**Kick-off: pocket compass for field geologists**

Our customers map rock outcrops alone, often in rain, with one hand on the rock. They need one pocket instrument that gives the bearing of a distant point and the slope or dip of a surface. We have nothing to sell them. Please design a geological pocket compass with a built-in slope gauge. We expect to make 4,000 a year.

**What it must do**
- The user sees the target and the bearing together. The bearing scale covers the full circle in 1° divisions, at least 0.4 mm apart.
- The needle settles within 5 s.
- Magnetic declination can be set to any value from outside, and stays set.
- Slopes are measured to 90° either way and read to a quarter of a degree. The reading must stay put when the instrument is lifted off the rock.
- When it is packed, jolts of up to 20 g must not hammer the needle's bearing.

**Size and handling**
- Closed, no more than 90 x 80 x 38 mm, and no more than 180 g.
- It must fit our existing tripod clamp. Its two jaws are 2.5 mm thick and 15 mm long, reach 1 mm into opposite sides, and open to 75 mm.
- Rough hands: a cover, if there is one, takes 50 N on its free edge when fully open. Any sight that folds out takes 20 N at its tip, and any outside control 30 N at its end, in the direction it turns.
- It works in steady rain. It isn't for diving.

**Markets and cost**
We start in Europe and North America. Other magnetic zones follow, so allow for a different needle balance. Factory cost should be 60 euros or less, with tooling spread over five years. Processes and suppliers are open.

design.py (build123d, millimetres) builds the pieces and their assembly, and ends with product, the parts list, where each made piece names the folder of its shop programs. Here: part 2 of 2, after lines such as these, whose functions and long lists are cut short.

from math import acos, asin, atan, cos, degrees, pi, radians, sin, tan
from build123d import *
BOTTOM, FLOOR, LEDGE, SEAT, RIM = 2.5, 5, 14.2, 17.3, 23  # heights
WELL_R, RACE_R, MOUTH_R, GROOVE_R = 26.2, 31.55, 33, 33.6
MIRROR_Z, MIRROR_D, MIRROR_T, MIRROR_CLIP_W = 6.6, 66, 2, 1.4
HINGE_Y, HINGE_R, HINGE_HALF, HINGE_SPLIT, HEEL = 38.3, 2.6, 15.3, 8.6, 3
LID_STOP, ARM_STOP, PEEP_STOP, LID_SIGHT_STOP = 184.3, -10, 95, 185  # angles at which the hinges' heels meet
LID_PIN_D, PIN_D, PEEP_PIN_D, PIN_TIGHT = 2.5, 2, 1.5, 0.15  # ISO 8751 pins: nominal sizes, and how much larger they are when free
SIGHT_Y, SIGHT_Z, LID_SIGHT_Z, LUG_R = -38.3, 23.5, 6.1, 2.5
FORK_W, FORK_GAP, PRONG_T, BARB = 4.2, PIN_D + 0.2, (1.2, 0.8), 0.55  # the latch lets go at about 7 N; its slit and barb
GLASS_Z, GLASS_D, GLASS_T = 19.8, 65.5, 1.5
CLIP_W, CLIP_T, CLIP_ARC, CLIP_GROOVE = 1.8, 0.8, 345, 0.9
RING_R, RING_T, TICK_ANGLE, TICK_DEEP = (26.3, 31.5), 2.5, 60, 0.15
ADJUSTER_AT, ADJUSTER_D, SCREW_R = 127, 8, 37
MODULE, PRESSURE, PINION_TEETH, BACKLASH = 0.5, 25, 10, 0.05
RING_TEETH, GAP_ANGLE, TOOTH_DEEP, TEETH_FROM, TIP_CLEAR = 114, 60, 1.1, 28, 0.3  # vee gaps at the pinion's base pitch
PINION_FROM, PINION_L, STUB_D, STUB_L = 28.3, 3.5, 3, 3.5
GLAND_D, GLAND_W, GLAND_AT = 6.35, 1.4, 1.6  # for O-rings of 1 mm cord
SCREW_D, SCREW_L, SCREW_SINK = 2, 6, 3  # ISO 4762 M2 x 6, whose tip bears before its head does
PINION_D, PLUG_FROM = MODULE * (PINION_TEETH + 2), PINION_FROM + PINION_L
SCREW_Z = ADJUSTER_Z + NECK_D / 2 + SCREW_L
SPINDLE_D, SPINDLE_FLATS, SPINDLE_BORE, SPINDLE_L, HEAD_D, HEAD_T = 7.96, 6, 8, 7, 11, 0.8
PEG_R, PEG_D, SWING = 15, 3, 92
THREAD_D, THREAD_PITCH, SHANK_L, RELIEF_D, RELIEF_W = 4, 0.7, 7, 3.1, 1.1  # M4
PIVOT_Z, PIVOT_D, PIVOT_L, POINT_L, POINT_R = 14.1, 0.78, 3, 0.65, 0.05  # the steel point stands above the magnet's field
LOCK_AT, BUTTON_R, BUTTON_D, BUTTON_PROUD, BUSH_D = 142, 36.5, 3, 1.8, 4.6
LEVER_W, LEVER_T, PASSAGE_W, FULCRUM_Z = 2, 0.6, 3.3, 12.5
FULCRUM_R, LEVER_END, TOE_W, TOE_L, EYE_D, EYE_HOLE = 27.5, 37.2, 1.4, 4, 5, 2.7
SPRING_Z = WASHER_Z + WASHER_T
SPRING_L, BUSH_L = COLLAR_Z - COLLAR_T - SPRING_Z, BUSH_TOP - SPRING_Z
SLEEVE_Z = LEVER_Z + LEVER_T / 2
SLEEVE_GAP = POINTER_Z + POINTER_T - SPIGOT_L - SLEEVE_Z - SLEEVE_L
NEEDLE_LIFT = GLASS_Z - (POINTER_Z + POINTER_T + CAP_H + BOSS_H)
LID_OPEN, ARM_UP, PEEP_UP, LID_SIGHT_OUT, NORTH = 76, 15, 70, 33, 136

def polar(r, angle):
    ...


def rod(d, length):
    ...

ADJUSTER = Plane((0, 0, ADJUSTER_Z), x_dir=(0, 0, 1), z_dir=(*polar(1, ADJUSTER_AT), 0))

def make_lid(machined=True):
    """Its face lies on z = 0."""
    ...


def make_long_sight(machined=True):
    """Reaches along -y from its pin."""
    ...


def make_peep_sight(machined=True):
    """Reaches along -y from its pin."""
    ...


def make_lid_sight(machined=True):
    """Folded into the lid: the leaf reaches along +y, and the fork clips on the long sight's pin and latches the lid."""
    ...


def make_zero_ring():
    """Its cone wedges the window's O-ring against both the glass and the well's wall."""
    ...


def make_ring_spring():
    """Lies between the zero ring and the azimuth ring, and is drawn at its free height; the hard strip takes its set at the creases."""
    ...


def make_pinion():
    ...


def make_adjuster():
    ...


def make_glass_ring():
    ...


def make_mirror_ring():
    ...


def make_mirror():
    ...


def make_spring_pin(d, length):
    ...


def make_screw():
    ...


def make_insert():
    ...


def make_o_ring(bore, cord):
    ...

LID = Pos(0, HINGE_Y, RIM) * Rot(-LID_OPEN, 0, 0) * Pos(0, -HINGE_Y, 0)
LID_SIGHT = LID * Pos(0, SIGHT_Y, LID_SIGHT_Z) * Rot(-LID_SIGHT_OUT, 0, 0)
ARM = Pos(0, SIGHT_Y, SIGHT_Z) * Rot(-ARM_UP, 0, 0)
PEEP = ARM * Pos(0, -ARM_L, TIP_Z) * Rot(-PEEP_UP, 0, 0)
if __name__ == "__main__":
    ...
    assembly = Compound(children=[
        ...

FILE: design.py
        Pos(0, 0, (LEDGE + RING_T + SEAT) / 2) * make_ring_spring(),  # Ring spring-1
        ADJUSTER.offset(PINION_FROM).location * make_pinion(),  # Pinion-1
        ADJUSTER.offset(PLUG_FROM).location * make_adjuster(),  # Adjuster-1
        ADJUSTER.offset(PLUG_FROM + GLAND_AT + GLAND_W / 2).location * make_o_ring(6, 1),  # Adjuster seal-1
        Pos(*polar(SCREW_R, ADJUSTER_AT), RIM - SCREW_SINK) * make_insert(),  # Insert-1
        Pos(*polar(SCREW_R, ADJUSTER_AT), SCREW_Z) * make_screw(),  # Retaining screw-1
        Pos(0, 0, SEAT) * make_zero_ring(),  # Zero ring-1
        Pos(0, 0, GLASS_Z - 0.6) * make_o_ring(63, 1.5),  # Window seal-1
        Pos(0, 0, GLASS_Z) * rod(GLASS_D, GLASS_T),  # Cover glass-1
        Pos(0, 0, GLASS_Z + GLASS_T) * Rot(0, 0, -80) * make_glass_ring(),  # Glass ring-1
        LID * make_lid(),  # Lid-1
        LID * Pos(0, 0, MIRROR_Z) * make_mirror(),  # Mirror-1
        LID * Pos(0, 0, MIRROR_Z - CLIP_T) * Rot(0, 0, -80) * make_mirror_ring(),  # Mirror ring-1
        Pos(0, HINGE_Y, RIM) * make_spring_pin(LID_PIN_D, 30),  # Lid pin-1
        LID_SIGHT * make_lid_sight(),  # Lid sight-1
        ARM * make_long_sight(),  # Long sight-1
        PEEP * make_peep_sight(),  # Peep sight-1
        ARM * make_spring_pin(PIN_D, 30),  # Sight pin-1
        *[place * make_spring_pin(PEEP_PIN_D, 12) for place in (PEEP, LID_SIGHT)],  # Peep pin
    ])

    def at(place):
        return list(place.position)

    def dark(folder, material="PA6-GF30"):
        return {"folder": folder, "material": material, "finish": "#4b454b plastic"}

    def black(folder, material, finish="black paint"):
        return {"folder": folder, "material": material, "finish": finish}

    Z, FOLD = [0, 0, 1], [-1, 0, 0]
    RADIAL, ACROSS = list(ADJUSTER.z_dir), [*polar(1, LOCK_AT + 90), 0]
    ROCK = degrees(asin((SLEEVE_GAP + NEEDLE_LIFT) / FULCRUM_R))
    PACKED = {"peep": -PEEP_UP, "long sight": 180 - ARM_UP, "lid sight": -LID_SIGHT_OUT}

    product = {
        "name": "Geological pocket transit",
        "yearly": 4000,
        "pieces": {
            "Body": {"folder": "body", "material": "PBT-GF30", "finish": "#c4c4be plastic"},

            "Lid": {"folder": "lid", "material": "PBT-GF30", "finish": "#c4c4be plastic"},
            "Long sight": dark("long_sight"),
            "Peep sight": dark("peep_sight"),
            "Lid sight": dark("lid_sight", "PA6"),
            "Carrier": black("carrier", "PA6-GF30", "black plastic"),
            "Rear lever": black("rear_lever", "PA6-GF30", "black plastic"),

            "Needle hub": black("needle_hub", "PA6-GF30", "#333336 plastic"),
            "Zero ring": {"folder": "zero_ring", "material": "acetal (POM)", "finish": "#dde2e2 plastic"},
            "Lift pin": {"folder": "lift_pin", "material": "acetal (POM)", "finish": "white plastic"},
            "Azimuth ring": black("azimuth_ring", "aluminium 5052-H32", "black anodised"),
            "Clinometer scale": black("clinometer_scale", "aluminium 5052-H32", "black anodised"),
            "Pointer": black("pointer", "aluminium 5052-H32", "black anodised"),
            "Lift lever": {**black("lift_lever", "phosphor bronze", "blackened"), "flexible": True},
            "Damper": black("damper", "copper", "blackened"),
            "Needle cap": black("needle_cap", "brass C360", "blackened"),
            "Pinion": black("pinion", "brass C360", "blackened"),
            "Adjuster": black("adjuster", "brass C360", "blackened"),
            "Adapter": {"folder": "adapter", "material": "brass C360", "finish": "brass",
                        "threads": [{"male": True, "d": THREAD_D, "pitch": THREAD_PITCH, "from": [0, 0, -RELIEF_W], "to": [0, 0, -SHANK_L]}]},
            "Spindle": {"folder": "spindle", "material": "brass C360", "finish": "brass",
                        "threads": [{"male": False, "d": THREAD_D, "pitch": THREAD_PITCH, "from": [0, 0, 0], "to": [0, 0, SPINDLE_L]}]},
            "Balance weight": {"folder": "balance_weight", "material": "brass C260", "finish": "brass"},
            "Lift sleeve": {"folder": "lift_sleeve", "material": "brass C360", "finish": "brass"},
            "Bush": {"folder": "bush", "material": "brass C360", "finish": "brass"},
            "Pivot": {"folder": "pivot", "material": "stainless steel 420", "finish": "stainless steel"},
            "Lift spring": {"folder": "lift_spring", "material": "phosphor bronze", "finish": "bronze"},
            "Ring spring": {**black("ring_spring", "phosphor bronze", "blackened"), "flexible": True},
            "Glass ring": {"folder": "glass_ring", "material": "stainless steel 316", "finish": "stainless steel", "flexible": True},
            "Mirror ring": {**black("mirror_ring", "phosphor bronze", "blackened"), "flexible": True},
            "Cover glass": {"bought": "glass disc 65.5 x 1.5", "material": "glass", "finish": "clear"},
            "Mirror": {"bought": "glass mirror 66 x 2 with sighting line and window", "material": "glass", "finish": "chrome"},
            "Round vial": {"bought": "circular level vial 10 x 6", "material": "acrylic", "finish": "#cfdc4a plastic"},
            "Long vial": {"bought": "tubular level vial 4 x 18", "material": "glass", "finish": "#b5d65a plastic"},
            "Magnet": {"bought": "NdFeB ring magnet 15 x 10 x 1.5, bore with flats 8 across, magnetised along them, north marked",
                       "material": "NdFeB", "finish": "nickel", "grams": 1.2},
            "Jewel": {"bought": "sapphire vee jewel 2.5 x 1.2, seat R0.1", "material": "sapphire", "finish": "clear", "grams": 0.02},
            "Lid pin": {"bought": "coiled spring pin 2.5 x 30, bronze, sizes of ISO 8751", "material": "phosphor bronze", "finish": "brass", "flexible": True},
            "Sight pin": {"bought": "coiled spring pin 2 x 30, ISO 8751, A4", "material": "stainless steel 316", "finish": "stainless steel", "flexible": True},
            "Peep pin": {"bought": "coiled spring pin 1.5 x 12, ISO 8751, A4", "material": "stainless steel 316", "finish": "stainless steel", "flexible": True},
            "Retaining screw": {"bought": "ISO4762 M2x6", "material": "stainless steel 316", "finish": "blackened steel"},
            "Insert": {"bought": "INSERT M2x3"},
            "Vent": {"bought": "self-adhesive waterproof vent membrane 5 x 0.3, acrylic on a nylon backing, open over 2", "material": "acrylic", "finish": "white plastic", "grams": 0.01},
            "Gland washer": {"bought": "small washer 2.2 x 4.5 x 0.3, ISO 7092, brass", "material": "brass C260", "finish": "brass"},
            "Wave washer": {"bought": "wave spring washer 15 x 21 x 0.2, 1 free, 8.5 N at 0.6", "material": "phosphor bronze", "finish": "bronze", "flexible": True},
            "Window seal": {"bought": "ORING 63x1.5", "material": "silicone", "finish": "white rubber"},
            "Pin seal": {"bought": "ORING 2x1", "material": "silicone"},  # 50 Shore A, greased
            "Spindle seal": {"bought": "ORING 6x1", "material": "rubber NBR"},
            "Adjuster seal": {"bought": "ORING 6x1", "material": "rubber NBR"},
        },
        "bodies": {
            "case": ["Body-1"],
            "lid": ["Lid-1", "Mirror-1", "Mirror ring-1", "Peep pin-2"],
            "lid sight": ["Lid sight-1"],
            "long sight": ["Long sight-1", "Peep pin-1"],
            "peep": ["Peep sight-1"],
            "clinometer": ["Spindle-1", "Spindle seal-1", "Rear lever-1", "Carrier-1", "Round vial-1", "Long vial-1", "Adapter-1", "Pivot-1"],
            "ring": ["Azimuth ring-1"],
            "adjuster": ["Adjuster-1", "Pinion-1", "Adjuster seal-1"],
            "button": ["Lift pin-1"],
            "lever": ["Lift lever-1"],
            "damper": ["Lift sleeve-1", "Damper-1"],
            "needle": ["Needle hub-1", "Magnet-1", "Pointer-1", "Balance weight-1", "Needle cap-1", "Jewel-1"],
        },
        "joins": [
            ["Clinometer scale-1", "Body-1", "glue"], ["Vent-1", "Body-1", "glue"], ["Bush-1", "Body-1", "press"], ["Insert-1", "Body-1", "press"], ["Glass ring-1", "Body-1", "snap"],
            ["Lid pin-1", "Body-1", "press"], ["Sight pin-1", "Body-1", "press"],
            ["Mirror-1", "Lid-1", "glue"], ["Mirror ring-1", "Lid-1", "snap"], ["Peep pin-2", "Lid-1", "press"],
            ["Peep pin-1", "Long sight-1", "press"],
            ["Round vial-1", "Carrier-1", "glue"], ["Long vial-1", "Carrier-1", "glue"], ["Pivot-1", "Adapter-1", "glue"],
            ["Rear lever-1", "Spindle-1", "press"], ["Balance weight-1", "Pointer-1", "glue"],
            ["Adapter-1", "Spindle-1", "glue"],  # a low-strength sealant: the adapter unscrews when its pivot is renewed
            ["Pinion-1", "Adjuster-1", "press"], ["Damper-1", "Lift sleeve-1", "solder"],
            ["Magnet-1", "Needle hub-1", "glue"], ["Pointer-1", "Needle hub-1", "glue"],  # the magnet is trimmed on a known bearing before its glue sets
            ["Needle cap-1", "Needle hub-1", "press"], ["Jewel-1", "Needle cap-1", "press"],
        ],
        "joints": [
            {"name": "lid", "type": "hinge", "on": "case", "moves": "lid", "at": [0, HINGE_Y, RIM], "axis": FOLD,
             "range": [-LID_OPEN, LID_STOP - LID_OPEN], "after": PACKED, "holds_by": ["Lid pin-1", "Lid-1"]},
            {"name": "lid sight", "type": "hinge", "on": "lid", "moves": "lid sight", "at": at(LID_SIGHT), "axis": FOLD,
             "range": [-LID_SIGHT_OUT, LID_SIGHT_STOP - LID_SIGHT_OUT], "holds_by": ["Peep pin-2", "Lid sight-1"]},
            {"name": "long sight", "type": "hinge", "on": "case", "moves": "long sight", "at": at(ARM), "axis": FOLD,
             "range": [ARM_STOP - ARM_UP, 180 - ARM_UP], "after": {"peep": -PEEP_UP}, "holds_by": ["Sight pin-1", "Long sight-1"]},
            {"name": "peep", "type": "hinge", "on": "long sight", "moves": "peep", "at": at(PEEP), "axis": FOLD,
             "range": [-PEEP_STOP - PEEP_UP, PEEP_STOP - PEEP_UP], "holds_by": ["Peep pin-1", "Peep sight-1"]},
            {"name": "clinometer", "type": "hinge", "on": "case", "moves": "clinometer", "at": [0, 0, FLOOR], "axis": Z,
             "range": [-SWING, SWING], "holds_by": ["Wave washer-1", "Rear lever-1"]},
            {"name": "adjuster", "type": "hinge", "on": "case", "moves": "adjuster", "at": list(ADJUSTER.offset(SCREW_R).origin), "axis": RADIAL,
             "holds_by": ["Retaining screw-1", "Adjuster-1"]},
            {"name": "declination", "type": "hinge", "on": "case", "moves": "ring", "at": [0, 0, LEDGE], "axis": Z,
             "holds_by": ["Ring spring-1", "Azimuth ring-1"]},
            {"name": "button", "type": "slide", "on": "case", "moves": "button", "at": [*polar(BUTTON_R, LOCK_AT), RIM], "axis": [0, 0, -1],
             "range": [0, BUTTON_PROUD]},
            # The lever has no pin: it rocks on a step in its slot, and the post through its eye keeps it there
            {"name": "lift lever", "type": "hinge", "on": "case", "moves": "lever", "at": [*polar(FULCRUM_R, LOCK_AT), FULCRUM_Z],
             "axis": ACROSS, "range": [0, ROCK]},
            {"name": "lift", "type": "slide", "on": "clinometer", "moves": "damper", "at": [0, 0, SLEEVE_Z], "axis": Z,
             "range": [0, SLEEVE_GAP + NEEDLE_LIFT]},
            # The earth's field turns the needle, which also tilts freely on its point by about 4 degrees
            {"name": "needle", "type": "turn-slide", "on": "clinometer", "moves": "needle", "at": [0, 0, PIVOT_Z + PIVOT_L], "axis": Z,
             "range": {"slide": [0, NEEDLE_LIFT], "turn": [-180, 180]}, "holds_by": "load"},
        ],
        "stops": [
            {"joint": "lid", "at": -LID_OPEN, "between": ["Lid-1", "Body-1"]},
            {"joint": "lid", "at": LID_STOP - LID_OPEN, "between": ["Lid-1", "Body-1"]},
            {"joint": "long sight", "at": 180 - ARM_UP, "between": ["Long sight-1", "Body-1"]},
            {"joint": "long sight", "at": ARM_STOP - ARM_UP, "between": ["Long sight-1", "Body-1"]},
            *[{"joint": "peep", "at": way * PEEP_STOP - PEEP_UP, "between": ["Peep sight-1", "Long sight-1"]} for way in (1, -1)],
            *[{"joint": "lid sight", "at": end - LID_SIGHT_OUT, "between": ["Lid sight-1", "Lid-1"]} for end in (0, LID_SIGHT_STOP)],
            {"joint": "button", "at": 0, "between": ["Lift pin-1", "Bush-1"]},
            {"joint": "needle.slide", "at": NEEDLE_LIFT, "between": ["Needle cap-1", "Cover glass-1"]},
            {"joint": "clinometer", "at": SWING, "between": ["Rear lever-1", "Body-1"]},
            {"joint": "clinometer", "at": -SWING, "between": ["Rear lever-1", "Body-1"]},
        ],
        "couples": [{"follows": "declination", "drive": "adjuster", "ratio": -PINION_TEETH / RING_TEETH, "between": ["Azimuth ring-1", "Pinion-1"]}],
        "followers": [
            {"joint": "latch", "between": ["latch", "Sight pin-1"], "toward": -1},
            {"joint": "button", "between": ["Lift pin-1", "Lid-1"], "toward": -1},
            {"joint": "lift lever", "between": ["Lift lever-1", "Lift pin-1"], "toward": -1},
            {"joint": "lift", "between": ["Lift sleeve-1", "Lift lever-1"], "toward": -1},
            {"joint": "needle.slide", "between": ["Needle cap-1", "Lift sleeve-1"], "toward": -1},
        ],
        "springs": [{"copy": "Lift spring-1", "from": ["case", [*polar(BUTTON_R, LOCK_AT), SPRING_Z]],
                     "to": ["button", [*polar(BUTTON_R, LOCK_AT), SPRING_Z + SPRING_L]]}],
        "bends": [["Lift lever-1", "Lift pin-1"]],
        "limbs": [{"name": "latch", "of": "Lid sight-1", "box": [[-2.5, -3, -8], [2.5, -0.3, -LUG_R]],
                   "at": at(LID_SIGHT * Pos(0, -(FORK_GAP + PRONG_T[0]) / 2, -LUG_R)), "axis": [-1, 0, 0], "range": [0, 8.5]}],
        "order": [
            {"put": ["Body-1"]},
            {"put": ["Insert-1"], "from": Z, "travel": 10},
            {"put": ["Clinometer scale-1"], "from": Z, "travel": 25},
            {"put": ["Vent-1"], "from": [0, 0, -1], "travel": 10},
            {"group": "spindle", "steps": [
                {"put": ["Spindle-1"]},
                {"put": ["Rear lever-1"], "from": Z, "travel": 10},
                {"put": ["Spindle seal-1"], "from": Z, "travel": 10},
                {"put": ["Wave washer-1"], "from": Z, "travel": 10}]},
            {"put": ["@spindle"], "from": [0, 0, -1], "travel": 15},
            {"group": "levels", "steps": [
                {"put": ["Carrier-1"]},
                {"put": ["Long vial-1"], "from": [0, 0, -1], "travel": 10},
                {"put": ["Round vial-1"], "from": Z, "travel": 10}]},
            {"put": ["@levels"], "from": Z, "travel": 25},
            {"group": "pivot", "steps": [{"put": ["Adapter-1"]}, {"put": ["Pivot-1"], "from": Z, "travel": 5}]},
            {"put": ["@pivot"], "from": Z, "travel": 28},
            # The lever's toe goes into its passage at a slant, and its eye is then lowered over the post
            {"put": ["Lift lever-1"], "turn": {"at": [*polar(MOUTH_R, LOCK_AT), FULCRUM_Z + LEVER_T / 2], "axis": ACROSS, "angle": 17},
             "path": [[*polar(-6, LOCK_AT), 2], [0, 0, 20]]},
            {"put": ["Pin seal-1"], "from": Z, "travel": 12},
            {"put": ["Gland washer-1"], "from": Z, "travel": 12},
            {"put": ["Lift spring-1"], "from": Z, "travel": 12},
            {"put": ["Lift pin-1"], "from": Z, "travel": 15},
            {"put": ["Bush-1"], "from": Z, "travel": 12},
            {"group": "damper", "steps": [{"put": ["Lift sleeve-1"]}, {"put": ["Damper-1"], "from": Z, "travel": 8}]},
            {"put": ["@damper"], "from": Z, "travel": 20},
            {"group": "adjuster", "steps": [
                {"put": ["Adjuster-1"]},
                {"put": ["Adjuster seal-1"], "from": [-v for v in RADIAL], "travel": 6},
                {"put": ["Pinion-1"], "from": [-v for v in RADIAL], "travel": 8}]},
            {"put": ["@adjuster"], "from": RADIAL, "travel": 18},
            {"put": ["Retaining screw-1"], "from": Z, "travel": 12},
            {"put": ["Azimuth ring-1"], "from": Z, "travel": 15},
            {"group": "needle", "steps": [
                {"put": ["Needle cap-1"]},
                {"put": ["Jewel-1"], "from": [0, 0, -1], "travel": 8},
                {"put": ["Pointer-1"], "from": [0, 0, -1], "travel": 8},
                {"put": ["Needle hub-1"], "from": [0, 0, -1], "travel": 8},
                {"put": ["Magnet-1"], "from": [0, 0, -1], "travel": 8},
                {"put": ["Balance weight-1"], "from": [0, 0, -1], "travel": 8}]},
            {"put": ["@needle"], "from": Z, "travel": 20},
            {"put": ["Ring spring-1"], "from": Z, "travel": 15},
            {"put": ["Zero ring-1"], "from": Z, "travel": 15},
            {"put": ["Window seal-1"], "from": Z, "travel": 12},
            {"put": ["Cover glass-1"], "from": Z, "travel": 12},
            {"put": ["Glass ring-1"], "from": Z, "travel": 10},
            {"group": "sight", "steps": [
                {"put": ["Long sight-1"]},
                {"put": ["Peep sight-1"], "from": Z, "travel": 12},
                {"put": ["Peep pin-1"], "from": [1, 0, 0], "travel": 16}]},
            {"put": ["@sight"], "from": [0, -1, 0], "travel": 12},
            {"put": ["Sight pin-1"], "from": [1, 0, 0], "travel": 35},
            {"group": "lid", "steps": [
                {"put": ["Lid-1"]},
                {"put": ["Mirror-1"], "from": list(-Plane(LID).z_dir), "travel": 15},
                {"put": ["Mirror ring-1"], "from": list(-Plane(LID).z_dir), "travel": 15},
                {"put": ["Lid sight-1"], "from": list(-Plane(LID).y_dir), "travel": 20},
                {"put": ["Peep pin-2"], "from": [1, 0, 0], "travel": 16}]},
            {"put": ["@lid"], "from": Z, "travel": 12},
            {"put": ["Lid pin-1"], "from": [1, 0, 0], "travel": 35},
        ],
        "spec": {"grams": 163, "work": [{"drive": "button", "by": "finger", "out": "needle.slide", "travel": NEEDLE_LIFT}],
                 "loads": [{"joint": "lid", "newtons": 50}, {"joint": "long sight", "newtons": 20}, {"joint": "clinometer", "newtons": 30}]},
        "show": [
            {"move": {"needle.turn": 60}, "seconds": 0.7},
            {"move": {"needle.turn": 0}, "seconds": 0.7},
            {"move": {"clinometer": 60, "needle.turn": -60}, "seconds": 1},
            {"move": {"clinometer": 0, "needle.turn": 0, "adjuster": 240}, "seconds": 1},
            {"move": PACKED, "seconds": 1.3},
            {"move": {"lid": -LID_OPEN}, "seconds": 1.3},
        ],
    }
